**Background**

Firms that build welding cells for makers of trailers, farm machines and steel frames need a floor-mounted six-axis robot arm for MIG welding, with its torch. Many seams lie deep inside frames. The arm must enter through side openings without its cable snagging on the work. The cell builder supplies controller, welding set and wire feeder, and buys about 400 arms a year.

The maker is a general machinery firm. It has sheet-metal work, welding, turning, milling, grinding and painting in house. It has suppliers for castings in sand, permanent moulds and dies, forgings, gears, extrusions, plastic and rubber mouldings, printed parts and heat treatment.

**Goals**

- Reach 2,010 mm from the swivel axis to the wrist centre.
- Carry 10 kg at the tool flange, torch included, with its centre of mass on the flange's axis and up to 100 mm ahead of its face.
- Speeds of 197, 190 and 210°/s at the three main axes, and 430, 430 and 630°/s at the wrist's three.
- Swing at least 160° either way on the base, and turn the torch at least 180° either way about the flange's axis.
- Repeat a position within ±0.1 mm at the nozzle.

**Constraints**

- Torch, wrist and the 700 mm of arm behind the wrist must pass through an opening of 250 × 150 mm.
- Mass up to 300 kg.
- Floor plate: four M16 anchors on a 300 mm square, and two 12 mm dowels, 240 mm apart and 160 mm ahead of the centre.
- Supply: three-phase 200 V, with 4.2 kW of drives in all.
- Welding at up to 350 A, 35% duty, with 1.2 mm wire. No welding current may pass through the arm's bearings.
- Spatter and grinding dust, two shifts a day. Wrist drives must be replaceable with the arm bolted down.
- A torch collision must stop the arm.
- ISO 10218-1 applies.

**Design reasoning**

**What the frame opening and the payload demand**

Two requirements shape the arm: the 250 × 150 mm opening, and 10 kg held 2 m out. With the load 100 mm ahead of the flange, bend and roll, each in its own worst pose, hold 10 × 9.81 × 0.2 = 20 N m, plus about 2 N m for the wrist. At full reach the same load puts 10 × 9.81 × 2.06 = 202 N m on the shoulder. The arm's own weight brings that to an estimated 880 N m, still to be tested.

**Choosing the layout**

| Choice | Alternative | Why it loses |
|---|---|---|
| Torch cable through forearm and wrist | Cable along the outside | The forearm is 112 high where it enters. The opening leaves 38 mm of height and, at the 200 mm wide fork, 50 mm of width in all: enough for an 18 mm cable lying flat, but not for the loop of slack that a bending wrist needs |
| Wrist motors at the fork's root, with belts to the pivot | Motors on the pivot | Reducer and motor would end 64 + 15 + 112 = 191 mm from the centre, so 382 mm across |
| Elbow motor and reducer on the elbow | Both at the shoulder, with a parallel link | It saves 13.6 kg × 9.81 × 0.76 = 101 N m at the shoulder, but a parallelogram locks well before the elbow's 246° of travel |

The shoulder stands 150 ahead of the swivel axis, the lower arm is 760 long, and the forearm is 1,082 long and 200 above the elbow. Reach is 150 + 760 + √(200² + 1,082²) = 2,010 mm.

**Six drives**

| Axis | Must hold, N m | Motor × ratio, before losses | Rated / peak, N m | Motor speed, rpm |
|---|---|---|---|---|
| Swivel | acceleration only | 5.39 × 121 = 652 | 520 / 1,370 | 3,970 |
| Shoulder | about 880 | 11.5 × 121 = 1,392 | 1,000 / 2,500 | 3,830 |
| Elbow | about 340 | 5.39 × 105 = 566 | 412 / 1,029 | 3,675 |
| Roll | 22 | 1.27 × 75 = 95 | 43 / 92 | 5,375 |
| Bend | 22 | 0.48 × 80 = 38 | 24 / 51 | 5,730 |
| Twist | friction only | 0.48 × 50 = 24 | 16 / 39 | 5,250 |

The large motors run to 4,500 rpm and the small ones to 6,000. The main axes use cycloidal reducers, whose own bearings carry the links. The wrist's axes use strain wave gears. Roll has a large-bore set behind a 60-to-90-tooth belt. Its forearm hangs on a separate 120 × 150 × 16 crossed roller bearing, so the gear only drives.

**Holding the links on their reducers**

Each carrier is centred by a shallow pilot and clocked by one diamond pin. Friction carries the torque, taken at a coefficient of 0.15:

- Shoulder, twelve M10: 12 × 43 kN × 0.15 × 0.045 m = 3,480 N m, against a peak of 2,500.
- Elbow, twelve M8: 12 × 27 kN × 0.15 × 0.038 m = 1,850 N m, against 1,029.
- Wrist, eight M5: 8 × 10.5 kN × 0.15 × 0.0135 m = 170 N m, against 51.

These class 12.9 screws would crush cast aluminium, so hard rings lie under their heads.

The lower arm is a hollow box with 12 mm walls. Its smallest hollow section is about 68 × 118. Even with the shoulder's whole 2,500 N m there, bending stress is 2.5 × 10⁶ × 59 / (5.2 × 10⁶) = 28 MPa. That leaves out twist, and fatigue at the edges of the cable slots; both are still to be worked out.

**A wrist with a hole through it**

The roll axis and the tool flange are open to 50 mm. Bend drives the wrist body from the left. Twist comes in from the right and turns the flange through two 36-tooth mitre gears of module 2. At 39 N m the teeth carry 39 / 0.033 = 1.2 kN, so they are case-hardened. Lapping and shims set 0.03 mm of backlash. The nozzle stands 55 mm off the flange's axis, so that becomes 0.03 × 55 / 36 = 0.05 mm there.

The torch cable runs in its own hose through the forearm. A rubber diaphragm and a grommet grip the hose and keep dust out of the motors' room.

**Keeping welding current in the torch**

A phenolic disc and a bush round each screw insulate the torch from the flange. Inside the holder, a phenolic sleeve surrounds the live brass tube. The bought neck has a dead steel jacket. A bought shock sensor between mount and holder opens the stop circuit on a collision.

**Pieces and processes at 400 a year**

Sand casting suits this volume and allows cored hollows. It asks for about 1° of draft, 2 to 3 mm of stock on most machined faces, and openings that support the cores.

| Pieces | Material | Process |
|---|---|---|
| Base | grey iron | sand-cast, milled |
| Turret | ductile iron | sand-cast, milled |
| Lower arm, elbow housing, forearm, wrist body, side covers | A356 | sand-cast, milled |
| Gear cover, clamp ring, torch block | 6061-T6 | milled |
| Drive tube, junction lid, bearing cap, cheek plug, torch mount, holder and rings | 6061-T6 | turned |
| Roll flange, nose ring, guide pipe | C45 | turned; pipe hardened and ground |
| Mitre gear, ring gear | 16MnCr5 | turned, milled, hardened, lapped |
| Tool flange, drive hub, wrist washer ring | 42CrMo4 | turned |
| Cable sleeve; gear shims | stainless 304 | turned; laser-cut |
| Shoulder and elbow washer rings | 450 HB plate | laser-cut |
| Lifting bracket, guard, adapter bracket, elbow and swivel stops, retainers | S235 | laser-cut, some bent |
| Panel, battery cover, motor plates | DC01 | laser-cut |
| Caps, hatch, zero and rating plates | 5052 | laser-cut |
| Insulating disc and sleeve, hand nut | phenolic | turned |
| Inner tube, nut insert, diffuser | brass | turned |
| Root diaphragm | NBR | laser-cut |
| Battery board | FR4 | circuit board |

Motors, reducers, bearings, belts, seals, connectors, shock sensor, neck and nozzle are bought.

**Cables across the moving joints**

Two rolling loops lie in the base, one on either side of the pedestal. Their clips leave 200 mm of height, so each 28 mm spring hose turns on a 100 mm radius. One loop rolls up as the other unrolls, over ±180°, which is 13° more either way than the swivel's stop allows.

A 35 mm braided conduit then passes outside the shoulder, through the lower arm and across the elbow to a junction drum. Two 25 mm² welding cables and the gas hose run uncut to the torch adapter. The gas hose is coiled behind motor 2 for slack.

**Assembly and service**

1. Fit drives 1 and 2 to the turret, then set it on the base and screw down the swivel's stop.
2. Screw on the lower arm.
3. Build the elbow with drives 3 and 4 on the bench, then fit it.
4. Add the forearm. Its eight screws go in from the side and need an angled key.
5. Slide in the wrist, then fit its reducers, motors and belts.
6. Draw in the harness, close the covers and fit the torch.

The wrist motors come out under the side covers. A screw plug between the wrist's cheeks gives a key access to the twist reducer's screws, so that unit comes off while its hub stays in the gear.

**Check against the brief**

| Target | Verdict |
|---|---|
| Reach 2,010 mm | Met: 2,010 |
| 10 kg, 100 mm ahead of the flange | To be tested. Bend: 22 of 24 N m, before the torch cable's resistance to bending, which has to be measured: above 2 N m, the axis needs a stronger reducer. Shoulder and elbow: about 880 of 1,000 and 340 of 412 N m |
| Axis speeds | The motors' speeds suffice one axis at a time, which is how arms are rated: twist alone takes 630 × 50 / 6 = 5,250 of 6,000 rpm. Under full load to be tested. Bending also turns the twist train, so where the two add, 6,000 rpm leaves only 720 − 430 = 290°/s of twist. The arm's data sheet therefore has the controller hold the two together to 720°/s |
| Swing 160°, torch 180° either way | Met. The stop's block and dog reach 5° and 8° to either side of their middles, so the turret meets the stop at 180 − 5 − 8 = 167° either way, and its range ends 1° short of that, at 166°. Torch: 210°; the torch cable's life in twist is to be tested |
| ±0.1 mm at the nozzle | To be tested; the mitre gears alone give 0.05 mm of play, and the other axes' share has yet to be worked out |
| Opening 250 × 150 | Met: 200 × 112, with the torch's offset turned across the width |
| 300 kg | About 260, an estimate; to be weighed |
| Floor plate | Met: four 18 mm holes on a 300 mm square, and two 12 mm dowel holes, 240 apart and 160 ahead |
| 200 V, 4.2 kW | Met: 850 + 1,800 + 850 + 400 + 150 + 150 = 4,200 W |
| 350 A at 35% | To be tested. Neck and adapter are rated at 350 A. Cables carry 350 × √0.35 / 50 = 4.1 A/mm² as a heating average, and lie bundled in the conduit |
| No current through bearings | Insulated all round; to be tested on each arm |
| Spatter, dust, two shifts | To be tested; the main motors stand in the open, so their protection class must be settled or covers added. The life of reducers, belts and moving cables at two shifts isn't shown and has to be calculated |
| Wrist drives replaced in place | Access provided; to be tried |
| Collision stop | Sensor fitted; to be tested |
| ISO 10218-1 | To be assessed. An overrun of the swivel would tear live cables, so a steel block on the base meets a dog cast on the turret's front. Under the lower arm's shelf, 64° right of the front, the dog would end the swing at 180 − 64 = 116° one way. The motor's peak puts 1,370 / 0.25 = 5,480 N on the block, and friction under its two M12 screws holds 2 × 40 kN × 0.15 = 12 kN. A loaded arm that strikes it at full speed brings far more, so friction can't be relied on: that blow must be calculated, and the block keyed into its pad or given a buffer, before the stop is tested |

Three more points remain. With the elbow fully down, the conduit tightens to an estimated 78 mm radius, only seven diameters of its 11 mm cables. That stays open: their makers must confirm it for moving use, or the clamps must be moved to widen the bend. Lapping the gears is bench work outside the usual machining. Hoisting needs a third sling, on an eye bolt in the shoulder, because the centre of mass lies ahead of the bracket's two eyes. On those two alone the arm would tip, so it must come with one three-leg sling bolted to all three points. Its leg lengths and the pose for the lift have to be worked out; until they are, a safe lift is missed.

The model that follows has the eye bolt's M12 thread, but neither the bolt nor the three-leg sling yet. Both must be in before the arm is released for building.

design.py (build123d, millimetres) builds the pieces and their assembly, and ends with product, the parts list, where each made piece names the folder of its shop programs. Its other words: bodies: what moves as one, the first standing still; joins: how the copies of a body hold; joints: a tree, each at 0 in the pose drawn; couples: gears, screws, belts and cables; cables: drawn only; order: each copy with the way it comes from, and how far; show: about six seconds of the product at work; stands: false if it is held, hung or bolted down; mounted: what a wall, door or bench holds; along: threaded on before the wire is fixed; in_place: wound, tied or threaded where it sits; yearly: how many are made in a year; spec: the ratings, loads, sizes and flows of such a product; drives: what moves each axis; tools: tool points with their payload; unit: two parts of one bought reducer or screw. Part 1 of 6:

FILE: design.py
"""Six-axis hollow-wrist arc welding robot, 2010 mm reach, 10 kg payload.

Each link is drawn about its own joint, with X forward, Y to the robot's left and Z up."""
import functools
import math
from bisect import bisect
from collections import namedtuple
from itertools import accumulate

from build123d import *


# ---------------------------------------------------------------- skeleton and pose
SHOULDER_X, SHOULDER_Z = 150, 505
ARM_LENGTH = 760
FOREARM_RISE = 200
FOREARM_LENGTH = 1082
FLANGE_DROP = 100
LEAN = 30

FLOOR = Rot(0, 0, -90)
ARM = FLOOR * Pos(SHOULDER_X, 0, SHOULDER_Z) * Rot(0, -LEAN, 0)
ELBOW = ARM * Pos(0, 0, ARM_LENGTH)
FORE = ELBOW * Pos(0, 0, FOREARM_RISE)
WRIST = FORE * Pos(FOREARM_LENGTH, 0, 0)

FRONT, REAR, LEFT, RIGHT, UP, DOWN = (Vector(v) for v in ((1, 0, 0), (-1, 0, 0), (0, 1, 0), (0, -1, 0), (0, 0, 1), (0, 0, -1)))
SIDES = (1, -1)  # left and right
STOCK = 3  # machining stock on castings
DRAFT = 1.2
PLAY = 0.03  # off the shaft, in a pilot
TIGHT = 0.04  # on the shaft, in a press fit
BEARING_GRIP = 0.016  # on the shaft, under a bearing: k5
PIN_GRIP = 0.02  # on the shank of a locating pin: p6
HOUSING_GRIP = 0.025  # off an aluminium bore, round a bearing: N7
SQUEEZE = 0.2  # of rubber plugs and sleeves, a side
NIP = 0.2  # left open under a ring that clamps a bearing
PITCH = {3: 0.5, 4: 0.7, 5: 0.8, 6: 1, 8: 1.25, 10: 1.5, 12: 1.75}
TAP_DRILL = {3: 2.5, 4: 3.3, 5: 4.2, 6: 5, 8: 6.8, 10: 8.5, 12: 10.2}
CLEAR = {3: 3.4, 4: 4.5, 5: 5.5, 6: 6.6, 8: 9, 10: 11, 12: 13.5}
CAP_HEAD = {3: (5.5, 2.5), 4: (7, 3), 5: (8.5, 4), 6: (10, 5), 8: (13, 6), 10: (16, 8), 12: (18, 10)}  # ISO 4762: head and key

# A round machined seat or face: its mouth, the way it looks, its size, its lead-in, and how much metal stands above its mouth.
Seat = namedtuple("Seat", "at out d depth lead above", defaults=(0, 0, 0))
# Like holes: "plain", "reamed" or "tapped"; sunk is a counterbore (d, depth), or a countersink (d, 0); through holes have no drill point.
Holes = namedtuple("Holes", "points out d depth kind sunk through", defaults=("plain", None, False))


def facing(at, out):
    """The plane at a point that looks along out."""
    return Plane(Vector(at), x_dir=LEFT if abs(out.X) > 0.99 else FRONT - out * out.X, z_dir=out)


def polar(r, degrees, centre=(0, 0)):
    return centre[0] + r * math.cos(math.radians(degrees)), centre[1] + r * math.sin(math.radians(degrees))


def circle_of(at, out, pcd, count, first=0):
    """Points on a bolt circle."""
    return [facing(at, out).from_local_coords(polar(pcd / 2, first + k * 360 / count)) for k in range(count)]


def chamfered(corners):
    """Corners (u, v, -c) become the two ends of a chamfer of c."""
    out = []
    for k, c in enumerate(corners):
        if len(c) > 2 and c[2] < 0:
            for other in (corners[k - 1], corners[(k + 1) % len(corners)]):
                share = -c[2] / math.dist(c[:2], other[:2])
                out.append((c[0] + (other[0] - c[0]) * share, c[1] + (other[1] - c[1]) * share))
        else:
            out.append(c)
    return out


def outline(corners):
    """A sketch through corners (u, v); a third number rounds a corner, or chamfers it if negative."""
    corners = chamfered(corners)
    if sum(a[0] * b[1] - b[0] * a[1] for a, b in zip(corners, [*corners[1:], corners[0]])) < 0:
        corners = corners[::-1]
    with BuildSketch() as sketch:
        Polygon(*[c[:2] for c in corners], align=None)
        for u, v, radius in (c for c in corners if len(c) > 2):
            fillet(sketch.vertices().sort_by_distance((u, v, 0))[0], radius)
    return sketch.sketch


def oblong(u0, u1, v0, v1, radius=0):
    return outline([(u, v, radius) if radius else (u, v) for u, v in ((u0, v0), (u1, v0), (u1, v1), (u0, v1))])


def side_view(y):
    """The plane at y in which (u, v) is (X, Z); it looks to the right."""
    return Plane.XZ.offset(-y)


def spin(profile, at=(0, 0, 0), out=UP, mode=Mode.ADD):
    """Revolves a profile of (radius, height) about the line through at."""
    plane = facing(at, out)
    revolve(Plane(plane.origin, x_dir=plane.x_dir, z_dir=-plane.y_dir) * outline(profile), Axis(plane.origin, out), mode=mode)


def tube(bore, d, z0, z1):
    return [(bore / 2, z0), (d / 2, z0), (d / 2, z1), (bore / 2, z1)]


def blend(piece, radius):
    """Rounds the corners where the last feature meets the rest of a casting."""
    fillet(piece.edges(Select.NEW), radius)


def seats(*features):
    for s in features:
        r = s.d / 2
        mouth = [(r, -s.lead), (r + s.lead, 0)] if s.lead else []
        top = [(r + s.lead, s.above)] if s.above or not s.lead else []
        spin([(0, -s.depth), (r, -s.depth), *mouth, *top, (0, s.above)], s.at, s.out, Mode.SUBTRACT)


def drilled_depth(h):
    """A blind hole is drilled three pitches deeper than it is tapped, and 1 deeper than it is reamed."""
    return h.depth + (0 if h.through or h.kind == "plain" else 3 * PITCH[h.d] if h.kind == "tapped" else 1)


def drill_size(h):
    return TAP_DRILL[h.d] if h.kind == "tapped" else round(h.d - 0.2, 1) if h.kind == "reamed" else h.d


def holes(*features):
    for h in features:
        r, depth = h.d / 2, drilled_depth(h)
        core = drill_size(h) / 2 if depth > h.depth else r
        bottom = [(0, -depth - (0 if h.through else core * math.tan(math.radians(31)))), (core, -depth)] + [(core, -h.depth), (r, -h.depth)] * (core < r)
        mouth = [(r, 0)] if not h.sunk else [(r, -h.sunk[1]), (h.sunk[0] / 2, -h.sunk[1]), (h.sunk[0] / 2, 0)] if h.sunk[1] else [(r, r - h.sunk[0] / 2),
                (h.sunk[0] / 2, 0)]
        with BuildPart(mode=Mode.PRIVATE) as tool:
            spin([*bottom, *mouth, (0, 0)])
        add([facing(p, h.out) * tool.part for p in h.points], mode=Mode.SUBTRACT)


def shifted(h, by):
    return [Vector(p) + h.out * by for p in h.points]


def toward(degrees, a, b):
    return a * math.cos(math.radians(degrees)) + b * math.sin(math.radians(degrees))


def drawn_in(height):
    """What the draft takes off a wall over that height."""
    return abs(height) * math.tan(math.radians(DRAFT))


def zero_hole(centre, out, radius):
    """Each joint has one of these in either link. A two-pin gauge enters both where the encoder is zeroed"""
    return Holes([Vector(centre) + out * (radius + 1)], out, 4, 6, "reamed")


# ---------------------------------------------------------------- lofted bodies
def section(x, y0, y1, z0, z1, n, slope):
    """The outline across X at x. n: 2 an ellipse, 6 nearly square. Both halves lean in from Z = 0 by slope, the draft."""
    y, half, edges = (y0 + y1) / 2, (y1 - y0) / 2, []
    for high in (z1, z0):
        lean = slope * abs(high)
        turns = [k * math.pi / 400 for k in range(401)]
        rise = [abs(math.sin(t)) ** (2 / n) if 0 < k < 400 else 0 for k, t in enumerate(turns)]
        fine = [Vector(x, y + (half - lean * r) * math.copysign(abs(math.cos(t)) ** (2 / n), math.cos(t)), high * r) for t, r in zip(turns, rise)]
        run = [0, *accumulate((b - a).length for a, b in zip(fine, fine[1:]))]
        spots = [(bisect(run, s := run[-1] * k / 16) - 1, s) for k in range(1, 16)]
        points = [fine[0], *(fine[i] + (fine[i + 1] - fine[i]) * ((s - run[i]) / (run[i + 1] - run[i])) for i, s in spots), fine[-1]]
        ways = [Vector(0, -lean, way * high).normalized() * (run[-1] / 16) for way in (1, -1)]
        edges.append(Edge.make_spline(points, ways, parameters=list(range(17)), scale=False))
    return Wire(edges)


def even(rows):
    """Rows at even steps, on curves that pass through the given ones and never overshoot them."""
    steps = [math.hypot(b[0] - a[0], max(abs(v - u) for u, v in zip(a[1:5], b[1:5]))) for a, b in zip(rows, rows[1:])]
    rates = [[(v - u) / h for u, v in zip(a, b)] for a, b, h in zip(rows, rows[1:], steps)]
    slopes = [rates[0], *([2 * p * q / (p + q) if p * q > 0 else 0 for p, q in zip(a, b)] for a, b in zip(rates, rates[1:])), rates[-1]]
    out, count = [], min(max(round(sum(steps) / 18), 12), 44)
    for i in range(count):
        s, k = i * sum(steps) / (count - 1), 0
        while k < len(steps) - 1 and s > steps[k]:
            s, k = s - steps[k], k + 1
        t, h = s / steps[k], steps[k]
        out.append([(1 + 2 * t) * (1 - t) ** 2 * a + t * (1 - t) ** 2 * h * p + t * t * (3 - 2 * t) * b + t * t * (t - 1) * h * q
                    for a, b, p, q in zip(rows[k], rows[k + 1], slopes[k], slopes[k + 1])])
    return out


def body(rows, wall=0, at=Plane.XY):
    """A smooth solid along X through rows (x, y0, y1, z0, z1, n); with wall, the room inside it."""
    rows = [(x, y0 + wall, y1 - wall, z0 + wall, z1 - wall, n) for x, y0, y1, z0, z1, n in even(rows)]
    return Solid.make_loft([at * section(*r, math.tan(math.radians(2 * DRAFT))) for r in rows])


# ---------------------------------------------------------------- bought drives; the reducers and the wrist motors
# Cycloidal reducers: z = 0 is the seat of the case's flange, and the carrier's face looks up.
Cycloid = namedtuple("Cycloid", "od flange pcd screw body back front carrier face out_pcd out_screw to_motor dowel dowel_pcd")
BIG = Cycloid(od=189, flange=22, pcd=174, screw=8, body=160, back=22, front=44, carrier=136, face=52, out_pcd=90, out_screw=10, to_motor=74, dowel=10,
              dowel_pcd=116)
SMALL = Cycloid(od=159, flange=18, pcd=145, screw=6, body=130, back=18, front=38, carrier=110, face=46, out_pcd=76, out_screw=8, to_motor=56, dowel=8,
                dowel_pcd=94)
CASE_SCREWS, CARRIER_SCREWS, CARRIER_THREAD, CARRIER_BORE, CARRIER_PILOT = 16, 12, 20, 38, 4
# The pilot centres each carrier, and one diamond pin clocks it. The pin is lower than the pilot is deep, so the carrier is turned in its pilot until it drops on.
DOWEL_IN, DOWEL_OUT, DOWEL_ANGLE = 12, 3, 15
FACE_RING, FACE_GROOVE = 48, (46.6, 52, 1.5)  # the O-ring under each carrier, inside its screws: bore; its groove's diameters and depth
INPUT_D, INPUT_START, INPUT_END = 35, 12, 76  # the input gear, from the motor's flange

# Servo motors: z = 0 is the flange's face, and the shaft points up. stack, brake and length are where stator, brake and encoder end.
Servo = namedtuple("Servo", "square flange pcd screw spigot spigot_h shaft shaft_l stack brake length brake_d cap_d")
SERVO_LONG = Servo(130, 12, 145, 8, 110, 6, 22, 55, 112, 156, 200, 118, 72)
SERVO_SHORT = Servo(130, 12, 145, 8, 110, 6, 22, 55, 58, 100, 140, 118, 72)
SERVO_ROLL = Servo(60, 7, 70, 5, 50, 3, 14, 30, 82, 120, 150, 58, 56)
SERVO_WRIST = Servo(40, 6, 46, 4, 30, 2.5, 8, 25, 58, 90, 112, 39, 38)
KEYS = {22: (6, 32, 18), 14: (5, 16, 10)}  # by shaft: DIN 6885 key's width and length, and its start from the flange
END_SCREW = {22: 6, 14: 5}
PLUG_THREAD, PLUG_IN = {130: (28, 16), 60: (12, 8)}, 4  # by flange: the coupling threads of the power plug and the encoder plug; their length

# Toothed belts, HTD 3M.
BELT_PITCH, BELT_W, BELT_LAND, BELT_BACK, PULLEY_FACE, PULLEY_FLANGE = 3, 9, 0.4, 0.8, 10.3, 1.2
PULLEY_W = PULLEY_FACE + 2 * PULLEY_FLANGE


def pitch_radius(teeth):
    return teeth * BELT_PITCH / (2 * math.pi)


def belt_span(teeth, small, large):
    """The distance between two pulleys in a belt of so many teeth."""
    straight = (teeth - (small + large) / 2) * BELT_PITCH
    return (straight + math.sqrt(straight ** 2 - 8 * (pitch_radius(large) - pitch_radius(small)) ** 2)) / 4


def carrier_dowel(unit, pilot):
    """Its hole in the floor of a link's pilot."""
    return Holes(circle_of(Vector(pilot.at) - pilot.out * pilot.depth, pilot.out, unit.dowel_pcd, 1, -DOWEL_ANGLE), pilot.out, unit.dowel, DOWEL_IN, "reamed")


# Strain wave units: z = 0 is the seat of the housing's flange.
Wave = namedtuple("Wave", "od flange pcd screw screws body output out_pcd out_screw out_screws")
ROLL_UNIT = Wave(140, 10, 128, 5, 12, 116, 100, 88, 6, 8)
ROLL_BACK, ROLL_FRONT, ROLL_FACE, ROLL_INPUT, ROLL_BORE = 32, 20, 26, 42, 57
ROLL_INPUT_D, ROLL_INPUT_PCD, ROLL_PILOT, ROLL_INPUT_SEAL = 96, 87, 76, (72, 85, 8)  # wave generator and output have the same pilot
WRIST_UNIT = Wave(79, 6, 71, 4, 8, 60, 48, 27, 5, 8)
WRIST_FRONT, WRIST_FACE, WRIST_BACK, WRIST_SHAFT, WRIST_CENTRE = 10, 14, 15, 27, 12
WRIST_DOWEL, WRIST_DOWEL_PCD, WRIST_HALF_STEP = 4, 39, 180 / WRIST_UNIT.out_screws

# ---------------------------------------------------------------- base
FOOT, FOOT_T, FOOT_BLEND, ANCHOR_SQUARE = 345, 18, 5, 300
DRUM_R, DRUM_TOP, DRUM_WALL = 186, 172, 14
BOX_REAR, BOX_HALF, BOX_EAVE, BOX_RIDGE, BOX_WALL = -340, 121, 130, 166, 15
PEDESTAL_R, PEDESTAL_TOP, PEDESTAL_UNDER = 86, 150, 121
BASE_FACES = [Seat((0, 0, DRUM_TOP), UP, 2 * DRUM_R + 4, above=STOCK), Seat((0, 0, PEDESTAL_TOP), UP, 2 * PEDESTAL_R + 4, above=STOCK)]
BASE_PILOT = Seat((0, 0, PEDESTAL_TOP), UP, BIG.carrier, CARRIER_PILOT, 0.8)
BASE_UNDER = Seat((0, 0, PEDESTAL_UNDER), DOWN, 112, above=STOCK + 1)
BASE_BOLTS = Holes(circle_of(BASE_UNDER.at, DOWN, BIG.out_pcd, CARRIER_SCREWS), DOWN, CLEAR[10], PEDESTAL_TOP - PEDESTAL_UNDER, through=True)
BASE_PINS = carrier_dowel(BIG, BASE_PILOT)
# Spent grease leaves reducer 1 downward, by a hose through the pedestal's wall to a port on the panel
BASE_DRAIN = Holes([BASE_UNDER.at], DOWN, 10, PEDESTAL_TOP - PEDESTAL_UNDER, "tapped", through=True)
DRAIN_WAY, DRAIN_FITTING_L = Holes([(-64, 0, 36)], toward(-45, FRONT, UP), 14, 46, through=True), 18
ANCHORS = Holes([(x * ANCHOR_SQUARE / 2, y * ANCHOR_SQUARE / 2, 0) for x in (1, -1) for y in (1, -1)], DOWN, 18, FOOT_T, through=True)  # for M16
ANCHOR_SPOTS = [Seat((x, y, FOOT_T), UP, 32, 2) for x, y, _ in ANCHORS.points]
BASE_DOWELS = Holes([(160, y, 0) for y in (120, -120)], DOWN, 12, FOOT_T, "reamed", through=True)
BASE_ZERO = Holes([(FOOT / 2, 0, 152)], FRONT, 8, DRUM_WALL + 6, "tapped", (16, 5), True)  # plugged seat of the gauge that enters the turret's zero hole
# The swivel's stop is a block on the box's ridge, clear of the lobe on the turret's skirt. Its sides and those of the turret's dog point at the axis, so they meet flat.
# The pad's X from and to, half width and top; the block's thickness, its radii from and to, and its half angle
BASE_STOP_PAD, BASE_STOP_T, BASE_STOP_R, BASE_STOP_SIDE = (-304, -226, 28, BOX_RIDGE + 2), 25, (232, 300), 5
BASE_STOP = Holes([(x, 0, BASE_STOP_PAD[3]) for x in (-247, -281)], UP, 12, 22, "tapped", through=True)
BOX_EARTH = Holes([(x, 96, BOX_EAVE + 12) for x in (-290, -262)], UP, 6, 25, "tapped", (14, 8), True)
BOX_RIB = (-226, -150, 88, 110, 150)  # where the box's roof meets the drum, on either side: X from and to, Y from and to, top
# The harness's two loops, left and right of the pedestal: their radius, the angle at which both ends are held, and where they turn up; their clips and the earth lug
RING_FLOOR, LOOP_R, LOOP_END, LOOP_TURN, LOOP_HOSE = BOX_WALL + 1, 136, 142, 49, (26.4, 28)
CLIP_D, CLIP_W, CLIP_REACH, CLIP_RISE, CLIP_T = LOOP_HOSE[1], 15, 24, 18, 2
CLIP_SCREW = Holes([(*polar(LOOP_R - CLIP_REACH, s * LOOP_END), RING_FLOOR) for s in SIDES], UP, 5, 7.5, "tapped")
# Each earth lug lies with a toothed washer on a milled face, which is left bare of paint.
EARTH_LUG_T, EARTH_LUG_L, EARTH_LUG_RISE, EARTH_BOSS_D, EARTH_BOSS_H, EARTH_WASHER = 1, 20, 3.2, 20, 4, (5.3, 10, 0.6)
EARTH_STACK = EARTH_WASHER[2] + EARTH_LUG_T


def earth_point(at, out):
    """The face of an earth boss, and its thread."""
    return Seat(at, out, EARTH_BOSS_D + 4, above=STOCK), Holes([at], out, 5, 10, "tapped")


FLOOR_EARTH_SPOT, FLOOR_EARTH = earth_point((BOX_REAR + 40, 0, RING_FLOOR + 15), REAR)

PANEL_T, PANEL_INSET = 4, 1
PANEL_SCREWS = Holes([(BOX_REAR, y, z) for y, z in ((112, 10), (-112, 10), (110, 120), (-110, 120), (0, 10), (0, 156))], REAR, 5, 12, "tapped")
PANEL_FACE = BOX_REAR - PANEL_T
PLUG_YS, PLUG_Z, PLUG_WINDOW, PLUG_SCREWS = (76, 26), 68, (34, 66), (32, 83)  # size 10 B bulkhead housings
BATTERY_Y, BATTERY_Z, BATTERY_WINDOW, BATTERY_COVER, BATTERY_SCREW_GAP = -34, 70, (46, 70), (58, 92), 82
WELD_SOCKET, WELD_THREAD, GAS_PORT, GREASE_PORT, PORT_THREAD = (-84, 44), 24, (-84, 94), (0, 131), 14
BOARD, BOARD_T, BOARD_HOLES, BOARD_HOLE, BOARD_PLUG, STANDOFF_L = (42, 66), 1.6, (34, 58), 3.2, (-14.5, -14), 8
HOLDER_PEG, HOLDER_PEG_D = (6, 23.25), 2.6  # of the AA cell's holder

# ---------------------------------------------------------------- turret
SKIRT_R, SKIRT_Z, SKIRT_TOP, TUB_R, RIM_R, RIM_Z, DECK_Z, DECK_T = 207, 175, 199, 179, 169, 290, 266, 14
SWIVEL_SEAT = PEDESTAL_TOP - CARRIER_PILOT + BIG.face
SWIVEL_MOTOR = SWIVEL_SEAT + BIG.to_motor
EAR_R, EAR_RIGHT, EAR_LEFT = 111, -112, 8
SHOULDER_SEAT = EAR_LEFT - BIG.to_motor
SHOULDER = (SHOULDER_X, 0, SHOULDER_Z)
WEB_Y = (-110, -85)
WEB_OUTLINE = [(-8, DECK_Z - 6), (118, DECK_Z - 6), (132, 320), (158, 378), (190, 420), (SHOULDER_X, SHOULDER_Z), (43, SHOULDER_Z + 10)]
# The wall under the barrel: at each height, its right end, its crown and its left end.
WALL_ROWS = [(DECK_Z - 4, (127, -104), (166, 0), (106, 128)), (330, (143, -104), (178, -10), (150, 92)), (385, (172, -104), (198, -28), (183, 54)),
             (446, (222, -104), (228, -50), (218, 1))]
WALL_T = 20
TAB = (40, 140, -226, 240, 288)  # the shelf under the lower arm: X from and to, its end in Y, Z from and to
TAB_STEP = (62, 128, -180, 308)  # X from and to, its end in Y, its top
SKIRT_LOBE, SKIRT_LOBE_R = polar(194, -60), 30  # the lobe that props the shelf on the skirt
BUFFER_AT, BUFFER_D, BUFFER_H, BUFFER_LUG_T = (106, -142, 353), 28, 16, 28
BACK_STOP, BACK_STOP_ALONG, BACK_STOP_ASIDE = 107, 145, 74  # the arm's lean where it meets the rear buffer, and that point on the arm
BACK_BUFFER_WAY = toward(BACK_STOP, FRONT, UP)
BACK_BUFFER_AT = Vector(SHOULDER_X, BUFFER_AT[1], SHOULDER_Z) + toward(BACK_STOP, UP, REAR) * BACK_STOP_ALONG - BACK_BUFFER_WAY * (BACK_STOP_ASIDE + BUFFER_H)
LUG_X, LUG_Y, LUG_TOP, LUG_BOLT, LUG_PIN, LUG_PIN_D, LUG_PIN_L = (-72, -10), (80, 98), 338, (-40, 314), (-61, 306), 8, 24
MOTOR_1_TURN = -20  # clears all four of its screws from the barrel above, and its plugs from the bracket
# Each loop hangs from a clip under the deck and comes up through a hole of its own; a clamp on the deck holds the end of the arm's conduit
HARNESS_R, HARNESS_ANGLE, HARNESS_D = 126, 163, 50
HARNESS_HOLES = [Seat((*polar(HARNESS_R, s * HARNESS_ANGLE), DECK_Z - DECK_T), DOWN, HARNESS_D, DECK_T + 2, above=STOCK) for s in SIDES]
LOOP_LOW, LOOP_HIGH = RING_FLOOR + CLIP_RISE, DECK_Z - DECK_T - CLIP_RISE
LOOP_CLAMP_HOLES = Holes([(x, y, DECK_Z) for x, y, _ in CLIP_SCREW.points], UP, 5, DECK_T, "tapped", through=True)
DECK_CLAMP_HOLE, DECK_CLAMP_RISE, CLAMP_POST_D = Holes([(-121, -78, DECK_Z)], UP, 8, DECK_T, "tapped", through=True), 50, 12
DECK_EARTH_SPOT, DECK_EARTH = earth_point((22, WEB_Y[0] - EARTH_BOSS_H, 320), RIGHT)  # on the web above the deck
MOTOR_PAD_D = 170


def cycloid_seats(unit, at, out, mouth, motor_turn=0):
    """Where a reducer's case sits in its housing: the flange's recess, the case's seat, the motor's seat and the screws of both."""
    at = Vector(at)
    recess = Seat(at + out * mouth, out, unit.od + 3, mouth, 1)
    seat = Seat(at, out, unit.body, unit.back + 2, 1)
    motor = Seat(at - out * (unit.back + 2), out, SERVO_LONG.spigot, unit.to_motor - unit.back - 2 + STOCK)
    screws = Holes(circle_of(at, out, unit.pcd, CASE_SCREWS, 180 / CASE_SCREWS), out, unit.screw, 2 * unit.screw + 2, "tapped")
    motor_screws = Holes(circle_of(at - out * unit.to_motor, -out, SERVO_LONG.pcd, 4, 45 + motor_turn), -out, 8, 17, "tapped")
    return recess, seat, motor, screws, motor_screws


def motor_mouth(at, out):
    """The lead-in for the O-ring on a motor's spigot."""
    return Seat(at, out, SERVO_LONG.spigot, 3, 1)


def grease_ways(points, out, length, thread=8):
    """The thread of a plug, and the way from it into a reducer's grease room."""
    return Holes(points, out, thread, thread + 3, "tapped"), Holes(points, out, 5, length, through=True)


def face_groove(pilot):
    spin(tube(*FACE_GROOVE[:2], -pilot.depth - FACE_GROOVE[2], 0), pilot.at, pilot.out, Mode.SUBTRACT)


_, SWIVEL_BORE, SWIVEL_SPIGOT, SWIVEL_SCREWS, SWIVEL_MOTOR_SCREWS = cycloid_seats(BIG, (0, 0, SWIVEL_SEAT), DOWN, 0, MOTOR_1_TURN)
SWIVEL_HUB_R = 100
SWIVEL_MOUTH = motor_mouth((0, 0, SWIVEL_MOTOR), UP)
SWIVEL_GREASE = grease_ways([(*polar(77, MOTOR_1_TURN + a), DECK_Z) for a in (90, 180)], UP, DECK_Z - SWIVEL_SPIGOT.at.Z)  # inlet and air vent
SWIVEL_FACES = [Seat((0, 0, SKIRT_Z), DOWN, 2 * SKIRT_R + 4, above=STOCK), Seat((0, 0, SWIVEL_SEAT), DOWN, 2 * SWIVEL_HUB_R + 6, above=STOCK)]
SWIVEL_PAD, SWIVEL_PAD_R = 138, 38
EAR_RECESS, EAR_BORE, EAR_SPIGOT, EAR_SCREWS, EAR_MOTOR_SCREWS = cycloid_seats(BIG, (SHOULDER_X, SHOULDER_SEAT, SHOULDER_Z), RIGHT, SHOULDER_SEAT - EAR_RIGHT)
EAR_FACES = [Seat((SHOULDER_X, EAR_RIGHT, SHOULDER_Z), RIGHT, 2 * EAR_R + 2, above=STOCK),
             Seat((SHOULDER_X, EAR_LEFT, SHOULDER_Z), LEFT, MOTOR_PAD_D, above=14)]
EAR_MOUTH = motor_mouth(EAR_FACES[1].at, LEFT)
EAR_GREASE = grease_ways([(SHOULDER_X - EAR_R, -25, SHOULDER_Z)], REAR, EAR_R - SERVO_LONG.spigot / 2 + 1)
LUG_FACES = [Seat((LUG_BOLT[0], s * LUG_Y[1], LUG_BOLT[1]), LEFT * s, 36, above=STOCK) for s in (1, -1)]
LUG_SCREWS = [Holes([f.at], f.out, 12, LUG_Y[1] - LUG_Y[0], "tapped", through=True) for f in LUG_FACES]
LUG_PINS = [Holes([(LUG_PIN[0], s * LUG_Y[1], LUG_PIN[1])], LEFT * s, LUG_PIN_D, LUG_Y[1] - LUG_Y[0], "reamed", through=True) for s in (1, -1)]
BUFFER_HOLES = [Holes([at], out, 8, 14, "tapped") for at, out in ((BUFFER_AT, FRONT), (BACK_BUFFER_AT, BACK_BUFFER_WAY))]
# The robot is hoisted on three slings: two in the yellow bracket, and one in an M12 eye bolt that is screwed in here for the lift
EYE_FLAT_Y, EYE_FLAT_Z = -42, SHOULDER_Z + EAR_R - 3
EYE_THREAD = Holes([(SHOULDER_X, -24, EYE_FLAT_Z)], UP, 12, 22, "tapped")
# The dog on the skirt's front that meets the base's stop: half angle, its straight sides from and to, height. The zeroing gauge is bent round it
DOG_SIDE, DOG_R, DOG_H = 8, (224, 274), 26
TURRET_ZEROS = [zero_hole((0, 0, 244), FRONT, RIM_R + 11), zero_hole((SHOULDER_X, EAR_RIGHT + 8, SHOULDER_Z), toward(18, UP, FRONT), EAR_R)]
BRACKET_T, BRACKET_R, BRACKET_REAR, BRACKET_EYE, BRACKET_EYE_D = 6, 8, -100, (-50, 372), 24
BRACKET_SIDE = [(-14, 294, 4), (-82, 294, 4), (-82, 336), (BRACKET_REAR, 336), (BRACKET_REAR, 368), (-82, 368), (-68, 398, 16), (-28, 398, 20), (-8, 372, 10),
                (-8, 352, 4), (-42, 348, 8), (-42, 331, 6), (-14, 326, 4)]

# ---------------------------------------------------------------- lower arm
ARM_FACE = SHOULDER_SEAT - BIG.face + CARRIER_PILOT
ELBOW_LEFT, ELBOW_RIGHT = 22, -62
ELBOW_SEAT = ELBOW_LEFT - SMALL.to_motor
ARM_TOP_FACE = ELBOW_SEAT - SMALL.face + CARRIER_PILOT
ALONG_ARM = Plane((0, 0, 0), x_dir=UP, z_dir=FRONT)  # rows: height, then from and to outward (-Y), then from and to along X
ARM_ROWS = [(0, 122, 160, -80, 80, 4), (60, 119, 176, -88, 88, 4), (125, 118, 194, -76, 78, 4), (210, 118, 203, -66, 71, 4), (340, 118, 203, -63, 67, 4),
            (480, 114, 198, -61, 65, 4),
            (580, 104, 184, -59, 63, 4), (660, 90, 158, -58, 60, 4), (720, 84, 134, -62, 62, 4), (760, 84, 124, -58, 58, 4)]
ARM_WALL, ARM_ROOM = 12, (100, 672)
HUB_OUT, HUB_FLOOR, TOP_R, TOP_OUT, TOP_FLOOR = -180, -144, 86, -134, -104
HUB_FACES = [Seat((0, ARM_FACE, 0), LEFT, 2 * EAR_R + 4, above=STOCK), Seat((0, ARM_TOP_FACE, ARM_LENGTH), LEFT, 2 * TOP_R + 4, above=STOCK)]
HUB_PILOTS = [Seat(f.at, LEFT, u.carrier, CARRIER_PILOT, 0.8) for f, u in zip(HUB_FACES, (BIG, SMALL))]
CAP_D, CAP_T = (136, 118), 3
CAP_FACES = [Seat((0, HUB_OUT, 0), RIGHT, CAP_D[0] + 2, above=16), Seat((0, TOP_OUT, ARM_LENGTH), RIGHT, CAP_D[1] + 2, above=16)]
HUB_WELLS = [Seat(CAP_FACES[0].at, RIGHT, 110, HUB_FLOOR - HUB_OUT), Seat(CAP_FACES[1].at, RIGHT, 94, TOP_FLOOR - TOP_OUT)]
HUB_BOLTS = [Holes(circle_of((0, y, z), RIGHT, u.out_pcd, CARRIER_SCREWS), RIGHT, CLEAR[u.out_screw], face - y,
                   through=True) for y, z, u, face in ((HUB_FLOOR, 0, BIG, ARM_FACE), (TOP_FLOOR, ARM_LENGTH, SMALL, ARM_TOP_FACE))]
HUB_PINS = [carrier_dowel(u, pilot) for u, pilot in zip((BIG, SMALL), HUB_PILOTS)]
WASHER_RING_T, WASHER_RING_WEB = 4, 3.5  # hard rings spread the load of the carriers' screws over the aluminium
HUB_DRAINS = [Holes([(0, y, z)], RIGHT, 10, face - y, "tapped", through=True) for y, z, face in ((HUB_FLOOR, 0, ARM_FACE),
        (TOP_FLOOR, ARM_LENGTH, ARM_TOP_FACE))]
CAP_SCREWS = [Holes(circle_of(f.at, RIGHT, d - 12, 4, 45), RIGHT, 4, 10, "tapped") for f, d in zip(CAP_FACES, CAP_D)]
HATCH_Y, HATCH_Z, HATCH, HATCH_WINDOW = -221, 372, (76, 84), (50, 52)  # the raised cable hatch on the arm's outer side
HATCH_SCREWS = Holes([(x * 31, HATCH_Y, HATCH_Z + z * 35) for x in (1, -1) for z in (1, -1)], RIGHT, 4, 10, "tapped")
CORE_PLUG_ZS, CORE_PLUG_Y, CORE_PLUG_D = (275, 425), -121, 26
CORE_SPOTS = [Seat((0, CORE_PLUG_Y, z), LEFT, CORE_PLUG_D + 10, above=7) for z in CORE_PLUG_ZS]
CORE_HOLES = [Seat(s.at, LEFT, CORE_PLUG_D, ARM_WALL + 3) for s in CORE_SPOTS]
ARM_PORTS, ARM_PORT, ARM_PORT_R = (165, 520), (50, 100), 24  # slots for the harness in the outer side
TRIM_T, TRIM_LIP = 2, 4  # their edge trim
TRUNK_D, TRUNK_Y = 35, -160  # soft conduit of spatter-resistant braid, 32 inside, and where it is clamped behind the hatch
ARM_EARTH_SPOT = Seat((0, -200.5, 250), RIGHT, 44, above=STOCK + 1)
ARM_EARTH = Holes([ARM_EARTH_SPOT.at], RIGHT, 5, ARM_WALL, "tapped", through=True)
ARM_ZERO = zero_hole((0, ARM_TOP_FACE - 10, ARM_LENGTH), toward(45, UP, REAR), TOP_R)
ZERO_LUG, ZERO_Y = (22, 62, 122, 148), -115  # X and Z, from and to
ZERO_SCREWS = Holes([(x, ZERO_Y, 138) for x in (31, 53)], LEFT, 4, 9, "tapped")
TAG_PAD = (-20, 54, 194, 212)  # carries the rating plate, level with the zero plate: X and Z, from and to
TAG_SCREWS = Holes([(x, ZERO_Y, (TAG_PAD[2] + TAG_PAD[3]) / 2) for x in (TAG_PAD[0] + 8, TAG_PAD[1] - 8)], LEFT, 4, 7, "tapped")
ARM_VENT = Holes([(-12, -118, 165)], LEFT, 8, ARM_WALL + 1, "tapped", through=True)  # plugged
STOP_BLOCK, STOP_Y, STOP_T, STOP_R = (-56, 2, 606, 660), -84, 10, 6  # the elbow's stop: X and Z, from and to; its seat, thickness and corners
STOP_SCREWS = Holes([(-16, STOP_Y, 620), (-40, STOP_Y, 646)], LEFT, 8, 12, "tapped")

# ---------------------------------------------------------------- elbow housing and axis 4
ELBOW_R, BEAM_SLOPE, BEAM_WALL, BEAM_ROOF = 97, 48, 9, 110
ROLL_AT = Vector(0, 0, FOREARM_RISE)
CASE_REAR, CASE_FLOOR, CASE_FRONT, CASE_WALL, ROLL_SEAT = 103, 138, 148, 9, 253
# The forearm's own crossed roller bearing: 2900 N m static, and 64 million turns at the 370 N m that it carries in use
ROLL_OUT, ROLL_BEARING = ROLL_SEAT + ROLL_FACE, (120, 150, 16)
ROLL_MOUTH = ROLL_OUT + ROLL_BEARING[2] - NIP
BARREL_R, NOSE_R, CASE_R, MOTOR_CASE_R, NOSE_FLARE = 70, 84, 79, 58, (228, 256)
ROLL_TEETH, ROLL_BELT_TEETH, BELT_SLIDE = (60, 90), 153, 2  # on the motor, on the drive tube, on the belt; the motor slides either way to tighten it
ROLL_SPAN, MOTOR_DIP = belt_span(ROLL_BELT_TEETH, *ROLL_TEETH), 5
MOTOR_4_Y, MOTOR_4_Z = polar(ROLL_SPAN, -MOTOR_DIP, (0, FOREARM_RISE))
JUNCTION, JUNCTION_R, JUNCTION_Y, JUNCTION_WALL, JUNCTION_LID = (192, 183), 76, -174, 11, 8
# The spout runs into the drum's underside at a tangent, and its mouth looks at axis 3. A rubber sleeve in the mouth grips the conduit.
SPOUT_AT, SPOUT_ANGLE, SPOUT_D, SPOUT_L = Vector(162, -139, 90), 212, 60, 84
SPOUT_SEAT, SPOUT_BORE, SPOUT_KNEE, SPOUT_TURN = (48, 15), 40, 30, 36  # the sleeve's seat; the way on, where it turns into the drum, and by how much
SPOUT_WAY, SPOUT_BACK = toward(SPOUT_ANGLE, FRONT, UP), toward(30, toward(SPOUT_ANGLE + 90, FRONT, UP), RIGHT)
SPOUT_SCREWS = Holes([SPOUT_AT - SPOUT_WAY * along + SPOUT_BACK * (SPOUT_D / 2 + 2) for along in (28, 60)], SPOUT_BACK, 5, 6.2, "tapped")  # plugged, for a hose holder
FRAME_X, FRAME_Y, FRAME_GAP, FRAME, POST_D = 221, -112, 76, (64, 42, 38), 16  # the plug frame stands on posts in the drum, facing the lid
FRAME_SCREWS = Holes([(FRAME_X, FRAME_Y, JUNCTION[1] + s * FRAME_GAP / 2) for s in (1, -1)], RIGHT, 4, 10, "tapped")
_, DRUM_EARTH = earth_point((190, FRAME_Y, 228), RIGHT)
POST_FACES = [Seat(p, RIGHT, POST_D + 4, above=STOCK) for p in FRAME_SCREWS.points + DRUM_EARTH.points]
FEEDER_PAD = (222, 272, 22, 298)  # X from and to, half width, top
BEAM_BOSS, LEAD_PORT, LEAD_PORT_D, HOSE_PORT, HOSE_PORT_D = (112, 58), (70, 86), 28, (112, 8), 14
LEAD_WAY, LEAD_WAY_D = (Vector(192, -100, 153), Vector(184, -15, 108)), 34  # from the drum into the beam
WRIST_PORT, WRIST_PORT_D, WRIST_PORT_X = (-120, 196), 40, 112  # in the drum's rear
STOP_LUG, STOP_LUG_Y = (104, 120, -2, 33), -81  # meets the elbow's stop 2 degrees past the lower end of the range
ELBOW_RECESS, ELBOW_BORE, ELBOW_SPIGOT, ELBOW_SCREWS, ELBOW_MOTOR_SCREWS = cycloid_seats(SMALL, (0, ELBOW_SEAT, 0), RIGHT, ELBOW_SEAT - ELBOW_RIGHT)
BEAM_SPOT = Seat((BEAM_BOSS[0], ELBOW_LEFT + 1, BEAM_BOSS[1]), LEFT, CORE_PLUG_D + 18, above=STOCK)
BEAM_HOLE = Seat(BEAM_SPOT.at, LEFT, CORE_PLUG_D, BEAM_WALL + 3)
HOSE_HOLE = Holes([(HOSE_PORT[0], ELBOW_LEFT - 1, HOSE_PORT[1])], LEFT, HOSE_PORT_D, BEAM_WALL + 1, through=True)
LEAD_HOLE = Seat((LEAD_PORT[0], ELBOW_LEFT - 1, LEAD_PORT[1]), LEFT, LEAD_PORT_D, BEAM_WALL + 1)
WRIST_HOLE = Seat((WRIST_PORT_X, *WRIST_PORT), REAR, WRIST_PORT_D, BEAM_WALL + 1)
ELBOW_PAD = Seat((0, ELBOW_LEFT, 0), LEFT, MOTOR_PAD_D + 4, above=STOCK)
ELBOW_MOUTH = motor_mouth(ELBOW_PAD.at, LEFT)
ELBOW_GREASE = grease_ways([(1 - ELBOW_R, 0, 0)], REAR, ELBOW_R - SERVO_LONG.spigot / 2)
ROLL_NOSE = Seat(ROLL_AT + FRONT * ROLL_MOUTH, FRONT, 2 * NOSE_R + 4, above=STOCK)
ROLL_BEARING_SEAT = Seat(ROLL_NOSE.at, FRONT, ROLL_BEARING[1], ROLL_MOUTH - ROLL_OUT, 0.5)
ROLL_RECESS = Seat(ROLL_AT + FRONT * ROLL_OUT, FRONT, ROLL_UNIT.od + 1, ROLL_FACE)
NOSE_PCD, NOSE_RING_T, NOSE_SEAL = 158, 12, (125, 140, 10)
# Axis 4's grease goes in at the nose, through the gear, along the guide pipe, and out at the roll flange's rim. Its room is shut by the nose seal,
# the O-ring on the reducer, the reducer's own input seal, and the seal between drive tube and guide pipe
ROLL_GREASE = Holes([ROLL_AT + FRONT * (ROLL_OUT - 10) + toward(45, UP, RIGHT) * NOSE_R], toward(45, UP, RIGHT), 8, NOSE_R - ROLL_RECESS.d / 2 + 1, "tapped",
                    through=True)
NOSE_SCREWS = Holes(circle_of(ROLL_NOSE.at, FRONT, NOSE_PCD, 12, 15), FRONT, 4, 11, "tapped")
ELBOW_ZEROS = [zero_hole((0, ELBOW_RIGHT + 10, 0), ARM_ZERO.out, ELBOW_R - 2), zero_hole(ROLL_AT + FRONT * (ROLL_OUT + 9), RIGHT, NOSE_R)]
ROLL_SEAT_BORE = Seat(ROLL_AT + FRONT * ROLL_SEAT, FRONT, ROLL_UNIT.body, ROLL_BACK + 3, 1)
ROLL_SCREWS = Holes(circle_of(ROLL_SEAT_BORE.at, FRONT, ROLL_UNIT.pcd, ROLL_UNIT.screws, 15), FRONT, 5, 12, "tapped")
TUBE_BEARING, TUBE_RETAINER, TUBE_RETAINER_T, TUBE_RETAINER_PCD = (75, 95, 10), (90, 118), 3, 107  # a ring clamps the bearing on its shoulder
TUBE_BEARING_SEAT = Seat(ROLL_AT + FRONT * CASE_FLOOR, REAR, TUBE_BEARING[1], TUBE_BEARING[2] - NIP, 0.5)
TUBE_BEARING_SPOT = Seat(TUBE_BEARING_SEAT.at, REAR, TUBE_RETAINER[1] + 2, above=STOCK)
TUBE_RETAINER_SCREWS = Holes(circle_of(TUBE_BEARING_SEAT.at, REAR, TUBE_RETAINER_PCD, 4), REAR, 4, 10, "tapped")
MOTOR_4_SPOT = Seat((CASE_FLOOR, MOTOR_4_Y, MOTOR_4_Z), REAR, 88, above=STOCK)
MOTOR_4_HOLE = Seat(MOTOR_4_SPOT.at, REAR, SERVO_ROLL.spigot + 2 * BELT_SLIDE, CASE_FRONT - CASE_FLOOR + STOCK)
MOTOR_4_PAD = Seat((CASE_FRONT, MOTOR_4_Y, MOTOR_4_Z), FRONT, 82, above=STOCK + 1)
ROLL_MOTOR_SCREWS = Holes(circle_of(MOTOR_4_SPOT.at, REAR, SERVO_ROLL.pcd, 4, 45), REAR, SERVO_ROLL.screw + 2 * BELT_SLIDE, MOTOR_4_HOLE.depth, through=True)
MOTOR_WASHER = (5.3, 15, 0, 2)
GUARD_T, GUARD_HALF, GUARD_SIDE, GUARD_IN, GUARD_FRONT, GUARD_TAB = 2, 40, 151, 86, 306, 20
GUARD_SCREWS = Holes([(CASE_FLOOR - STOCK, GUARD_SIDE + 11, MOTOR_4_Z + z) for z in (10, -10)], REAR, 4, CASE_FRONT - CASE_FLOOR + STOCK, "tapped", through=True)
COVER_SCREWS = Holes([(CASE_REAR, *polar(CASE_R - 4.8, a, (0, FOREARM_RISE))) for a in (75, 130, 180, 230, 280)] + [(CASE_REAR,
        *polar(MOTOR_CASE_R - 4.8, a, (MOTOR_4_Y, MOTOR_4_Z))) for a in (75, 0, -85)], REAR, 4, 10, "tapped")
GEAR_COVER_T, PIPE_SEAL = 10, (55, 68, 8)
JUNCTION_FACE = Seat((JUNCTION[0], JUNCTION_Y, JUNCTION[1]), RIGHT, 2 * JUNCTION_R + 4, above=STOCK)
JUNCTION_PILOT = Seat(JUNCTION_FACE.at, RIGHT, 2 * (JUNCTION_R - JUNCTION_WALL) + 2, 4, 0.5)
JUNCTION_SCREWS = Holes(circle_of(JUNCTION_FACE.at, RIGHT, 2 * JUNCTION_R - 10, 6, 15), RIGHT, 4, 10, "tapped")
FEEDER_SCREWS = Holes([(x, y, FEEDER_PAD[3]) for x in (233, 261) for y in (11, -11)], UP, 8, 14, "tapped")  # for the bracket that holds a wire feeder behind axis 4

# ---------------------------------------------------------------- forearm
ROOT_X, ROOT_R, ROOT_T, ROOT_PCD, ROOT_PILOT = 325, 74, 10, 134, 104
FORK_Y, PRONG_Y, PRONG_R, POCKET_Y, POCKET_R, CROTCH_X, COVER_Y = 74, 54, 49, 64, 41, 758, 100
FORE_ROWS = [(ROOT_X + 4, -60, 60, -60, 60, 2.6), (352, -54, 54, -56, 56, 4.5), (470, -53, 53, -55, 55, 5), (575, -53, 53, -55, 55, 5),
             (605, -66, 53, -55, 55, 5), (636, -94, 55, -55, 55, 6),
             (660, -100, 74, -54, 54, 6), (690, -100, 98, -53, 53, 7), (760, -100, 100, -52, 52, 8), (900, -100, 100, -51, 51, 8),
             (FOREARM_LENGTH, -100, 100, -50, 50, 8)]
FORE_ROOM = [(ROOT_X - 40, -36, 36, -36, 36, 2), (340, -36, 36, -36, 36, 2), (385, -46, 46, -48, 48, 4.5), (600, -46, 46, -48, 48, 5),
             (660, -54, 52, -47, 47, 6), (CROTCH_X - 8, -54, 54, -45, 45, 7)]
COVER_START = {1: 680, -1: 634}  # left and right
BELT_TEETH, PULLEY_TEETH, WRIST_MOTOR_Z = {1: 268, -1: 298}, 30, -20
BELT_SPAN = {s: belt_span(n, PULLEY_TEETH, PULLEY_TEETH) for s, n in BELT_TEETH.items()}
BELT_SLOPE = {s: math.degrees(math.asin(-WRIST_MOTOR_Z / c)) for s, c in BELT_SPAN.items()}
WRIST_MOTOR_X = {s: FOREARM_LENGTH - c * math.cos(math.radians(BELT_SLOPE[s])) for s, c in BELT_SPAN.items()}
PULLEY_Y = POCKET_Y + WRIST_BACK + 0.5
MOTOR_ROOM, MOTOR_LEAD_WAY = (23.5, 23, 53), (12, 38)  # cored round each motor: half its width and height, its far end; above it for the leads: half width, top
PLATE_T, PLATE_OUTLINE, PLATE_SLOTS = 3, (-34, 34, -22, 38), [(-27, -10), (27, -10), (-24, 31), (24, 31)]
ROOT_SCREWS = Holes([facing((ROOT_X, 0, 0), REAR).from_local_coords(polar(ROOT_PCD / 2, a + b)) for a in range(0, 360, 90) for b in (12, -12)], REAR, CLEAR[6],
                    ROOT_T + STOCK, through=True)

# The torch cable runs through the forearm in a hose. A rubber diaphragm at the root and a grommet in the crotch shut the motors' and belts' room round it
ROOT_SPIGOT, DIAPHRAGM_T, DIAPHRAGM_SQUEEZE = 2.5, 3, 0.5
ROOT_SEAT = Seat((ROOT_X, 0, 0), REAR, ROOT_PILOT, ROOT_SPIGOT + DIAPHRAGM_T - DIAPHRAGM_SQUEEZE, 0.5)
GUIDE_HOSE, HOSE_RISE, HOSE_BEND_R = (31, 34), (420, 600), 400  # bore and outside; where it starts and ends its rise over the motors
CABLE_MOUTH = Seat((CROTCH_X + 1, 0, 24), FRONT, 38, 9)
LEAD_RING_R, LEAD_ANGLES, EARTH_ANGLE = 21.5, {(1, 0): 60, (1, 1): 84, (-1, 0): 204, (-1, 1): 180}, 108  # where the leads pass the diaphragm: by side, power (0) and encoder (1)
PIVOT_FLOORS = {s: Seat((FOREARM_LENGTH, s * FORK_Y, 0), LEFT * s, 2 * POCKET_R, FORK_Y - POCKET_Y) for s in (1, -1)}
PIVOT_SEATS = {s: Seat((FOREARM_LENGTH, s * POCKET_Y, 0), LEFT * s, WRIST_UNIT.body, POCKET_Y - PRONG_Y + 1, 0.5) for s in (1, -1)}
PIVOT_SCREWS = {s: Holes(circle_of(f.at, f.out, WRIST_UNIT.pcd, WRIST_UNIT.screws, 22.5), f.out, 4, POCKET_Y - PRONG_Y + 1, "tapped",
                         through=True) for s, f in PIVOT_SEATS.items()}
PLATE_SCREWS = {s: Holes([(WRIST_MOTOR_X[s] + x, s * POCKET_Y, WRIST_MOTOR_Z + z) for x, z in PLATE_SLOTS], LEFT * s, 4, 15, "tapped") for s in (1, -1)}
# Under the side covers lie the earth lug and the plugs of the wrist motors' flying leads
POCKET_FLOOR, WRIST_PLUG_AT, WRIST_PLUG, WRIST_PLUG_EAR = POCKET_Y + 2, (850, 20), (36, 22, 13), 23
FORE_EARTH_SPOT, FORE_EARTH = earth_point((CROTCH_X + 50, POCKET_FLOOR + EARTH_BOSS_H, -4), LEFT)
WRIST_PLUG_SCREWS = {s: Holes([(WRIST_PLUG_AT[0] + WRIST_PLUG_EAR, s * POCKET_FLOOR, WRIST_PLUG_AT[1] + z) for z in (6, -6)], LEFT * s, 3, 6, "tapped") for s in (1, -1)}
FORE_ZERO = zero_hole((FOREARM_LENGTH, PRONG_Y + 5, 0), toward(45, UP, FRONT), PRONG_R + 0.5)
FORE_VENT = Holes([(596, 53, z) for z in (31, -31)], LEFT, 6, 11, "tapped", through=True)  # plugged
COVER_HALF, COVER_WALL, COVER_LUG, COVER_SEAT, COVER_STOCK = 47, 4, 11, 84, 2
FORE_COVER_POINTS = {s: [(x, z) for x in (COVER_START[s] + 105, 900, 1020) for z in (40.5, -40.5)] for s in (1, -1)}
FORE_COVER_SCREWS = {s: Holes([(x, s * FORK_Y, z) for x, z in FORE_COVER_POINTS[s]], LEFT * s, 4, 9, "tapped") for s in (1, -1)}

# ---------------------------------------------------------------- wrist
WRIST_HALF, WRIST_CORNER, WRIST_UNDER, WRIST_SHOULDER, WRIST_ROOF = 51, 22, -86, -54, -21
WRIST_PARTING = WRIST_SHOULDER - 4
CHEEK_R, CHEEK_IN, GEAR_CHEEK_IN, GEAR_CHEEK_FACE, GEAR_CHEEK_FLOOR, GEAR_ROOF = 47, 41, -23, -47, -28, -33
MITRE_MODULE, MITRE_TEETH, MITRE_FACE, MITRE_BACK = 2, 36, 8, 39.5
MITRE_BEARING, MITRE_BORE = (50, 65, 7), 40
TWIST_BEARING, TWIST_SEAL, FLANGE_BORE, FLANGE_PCD = (70, 86, 8), (75, 85, 6), 50, 61
TWIST_SHOULDER = WRIST_UNDER + TWIST_BEARING[2]
CLAMP_T, WRIST_END = 10, WRIST_UNDER + NIP
WRIST_BEARING_SEAT = Seat((0, 0, WRIST_END), DOWN, TWIST_BEARING[1], TWIST_BEARING[2] - NIP, 0.5)
WRIST_GEAR_ROOM = Seat((0, 0, TWIST_SHOULDER), DOWN, 79, GEAR_ROOF - TWIST_SHOULDER)
WRIST_PAD = (54, 19)  # the flat pad on the front: X, half width
# An X-ring AS568-138 in the throat runs on the cable sleeve: its bore and section; its groove's diameter, width and lower side
THROAT_SEAL, THROAT_GROOVE = (53.64, 2.62), (57.6, 3, -26)
THROAT_CONE = Seat((0, 0, GEAR_ROOF), DOWN, 63, 5.5, 5)
THROAT_Z = GEAR_ROOF + THROAT_CONE.depth
WRIST_THROAT = Seat((0, 0, THROAT_Z), DOWN, 53.5, WRIST_ROOF - THROAT_Z, 0.3)
CHEEK_ROOM = Seat((0, GEAR_CHEEK_FACE, 0), RIGHT, 77, 16.5, 0.5)
CHEEK_FLOOR, TOOTH_ROOM_BORE = GEAR_CHEEK_FACE + CHEEK_ROOM.depth, 57  # outside this the floor is sunk for the mitre gear's teeth
# Through this port a driver reaches the wrist's screws, and in service a key the drive hub's. A flush screw plug with an O-ring shuts it from between the cheeks
CHEEK_THREAD, CHEEK_PITCH, CHEEK_RING = 36, 1.5, (34, 1.5)
CHEEK_PORT = Seat((0, CHEEK_FLOOR, 0), RIGHT, CHEEK_THREAD, GEAR_CHEEK_IN - CHEEK_FLOOR + 1)
CHEEK_COLLAR_SEAT = Seat((0, GEAR_CHEEK_IN, 0), LEFT, 40, 1.5)
CHEEK_RING_SEAT = Seat((0, GEAR_CHEEK_IN - CHEEK_COLLAR_SEAT.depth, 0), LEFT, 36.5, 2, 0.3)
CHEEK_THREAD_L = CHEEK_RING_SEAT.at[1] - CHEEK_RING_SEAT.depth - CHEEK_FLOOR
CHEEK_FACE = Seat(CHEEK_ROOM.at, RIGHT, 2 * CHEEK_R + 1, above=WRIST_HALF + GEAR_CHEEK_FACE + 1)
CHEEK_PCD, CHEEK_CORE_D = 85, 58
CHEEK_SCREWS = Holes(circle_of(CHEEK_ROOM.at, RIGHT, CHEEK_PCD, 6), RIGHT, 3, 7, "tapped")
CHEEK_SPOT, CHEEK_WASHER_T = Seat((0, CHEEK_IN, 0), RIGHT, 34.4, above=STOCK), 3
CHEEK_BOSS, OUTPUT_Y = Seat((0, PRONG_Y - 1, 0), LEFT, 60, above=STOCK), POCKET_Y - WRIST_FACE
CHEEK_PILOT = Seat(CHEEK_BOSS.at, LEFT, WRIST_UNIT.output, CHEEK_BOSS.at[1] - OUTPUT_Y, 0.3)
CHEEK_PIN = Holes(circle_of((0, OUTPUT_Y, 0), LEFT, WRIST_DOWEL_PCD, 1, -WRIST_HALF_STEP), LEFT, WRIST_DOWEL, 6, "reamed")
CHEEK_BOLTS = Holes(circle_of((0, WRIST_HALF, 0), LEFT, WRIST_UNIT.out_pcd, WRIST_UNIT.out_screws), LEFT, CLEAR[5], WRIST_HALF - CHEEK_IN + STOCK, through=True)
CLAMP_SCREWS = Holes(circle_of((0, 0, WRIST_END), DOWN, 108, 4, 45), DOWN, 4, 10, "tapped")
CORNER_R = (WRIST_HALF - WRIST_CORNER) * math.sqrt(2) + WRIST_CORNER
WRIST_GREASE = [grease_ways([out * CORNER_R + DOWN * 66], out, CORNER_R - WRIST_GEAR_ROOM.d / 2 + 1, 6)
                for out in (toward(a, FRONT, RIGHT) for a in (45, 135))]  # inlet and vent
WRIST_ZERO = zero_hole((0, CHEEK_IN + 4, 0), FORE_ZERO.out, CHEEK_R)

# ---------------------------------------------------------------- torch, measured from the wrist centre along axis 6
MOUNT_D, MOUNT_BORE, MOUNT_FACE, MOUNT_WEB, MOUNT_END, MOUNT_SCREW_AT, REGISTER = 88, 44, 108, 120, 138, 130, 2.5
SENSOR_D, SENSOR_END, SENSOR_BORE, SENSOR_NOSE_R = 76, 215, 36, 26
HOLDER_D, HOLDER_END, HOLDER_BORE, HOLDER_FLAT, RING_SEAT, RING_D, RING_L = 62, 326, 28, 28, 50, 60, 23
TUBE_D, TUBE_TOP, TUBE_COLLAR, TUBE_END, NUT_THREAD, FINE_PITCH = 22, 170, 329, 350, 26, 1.5
NUT_TOP, NUT_SEAT, NUT_END = 330, 356, 372
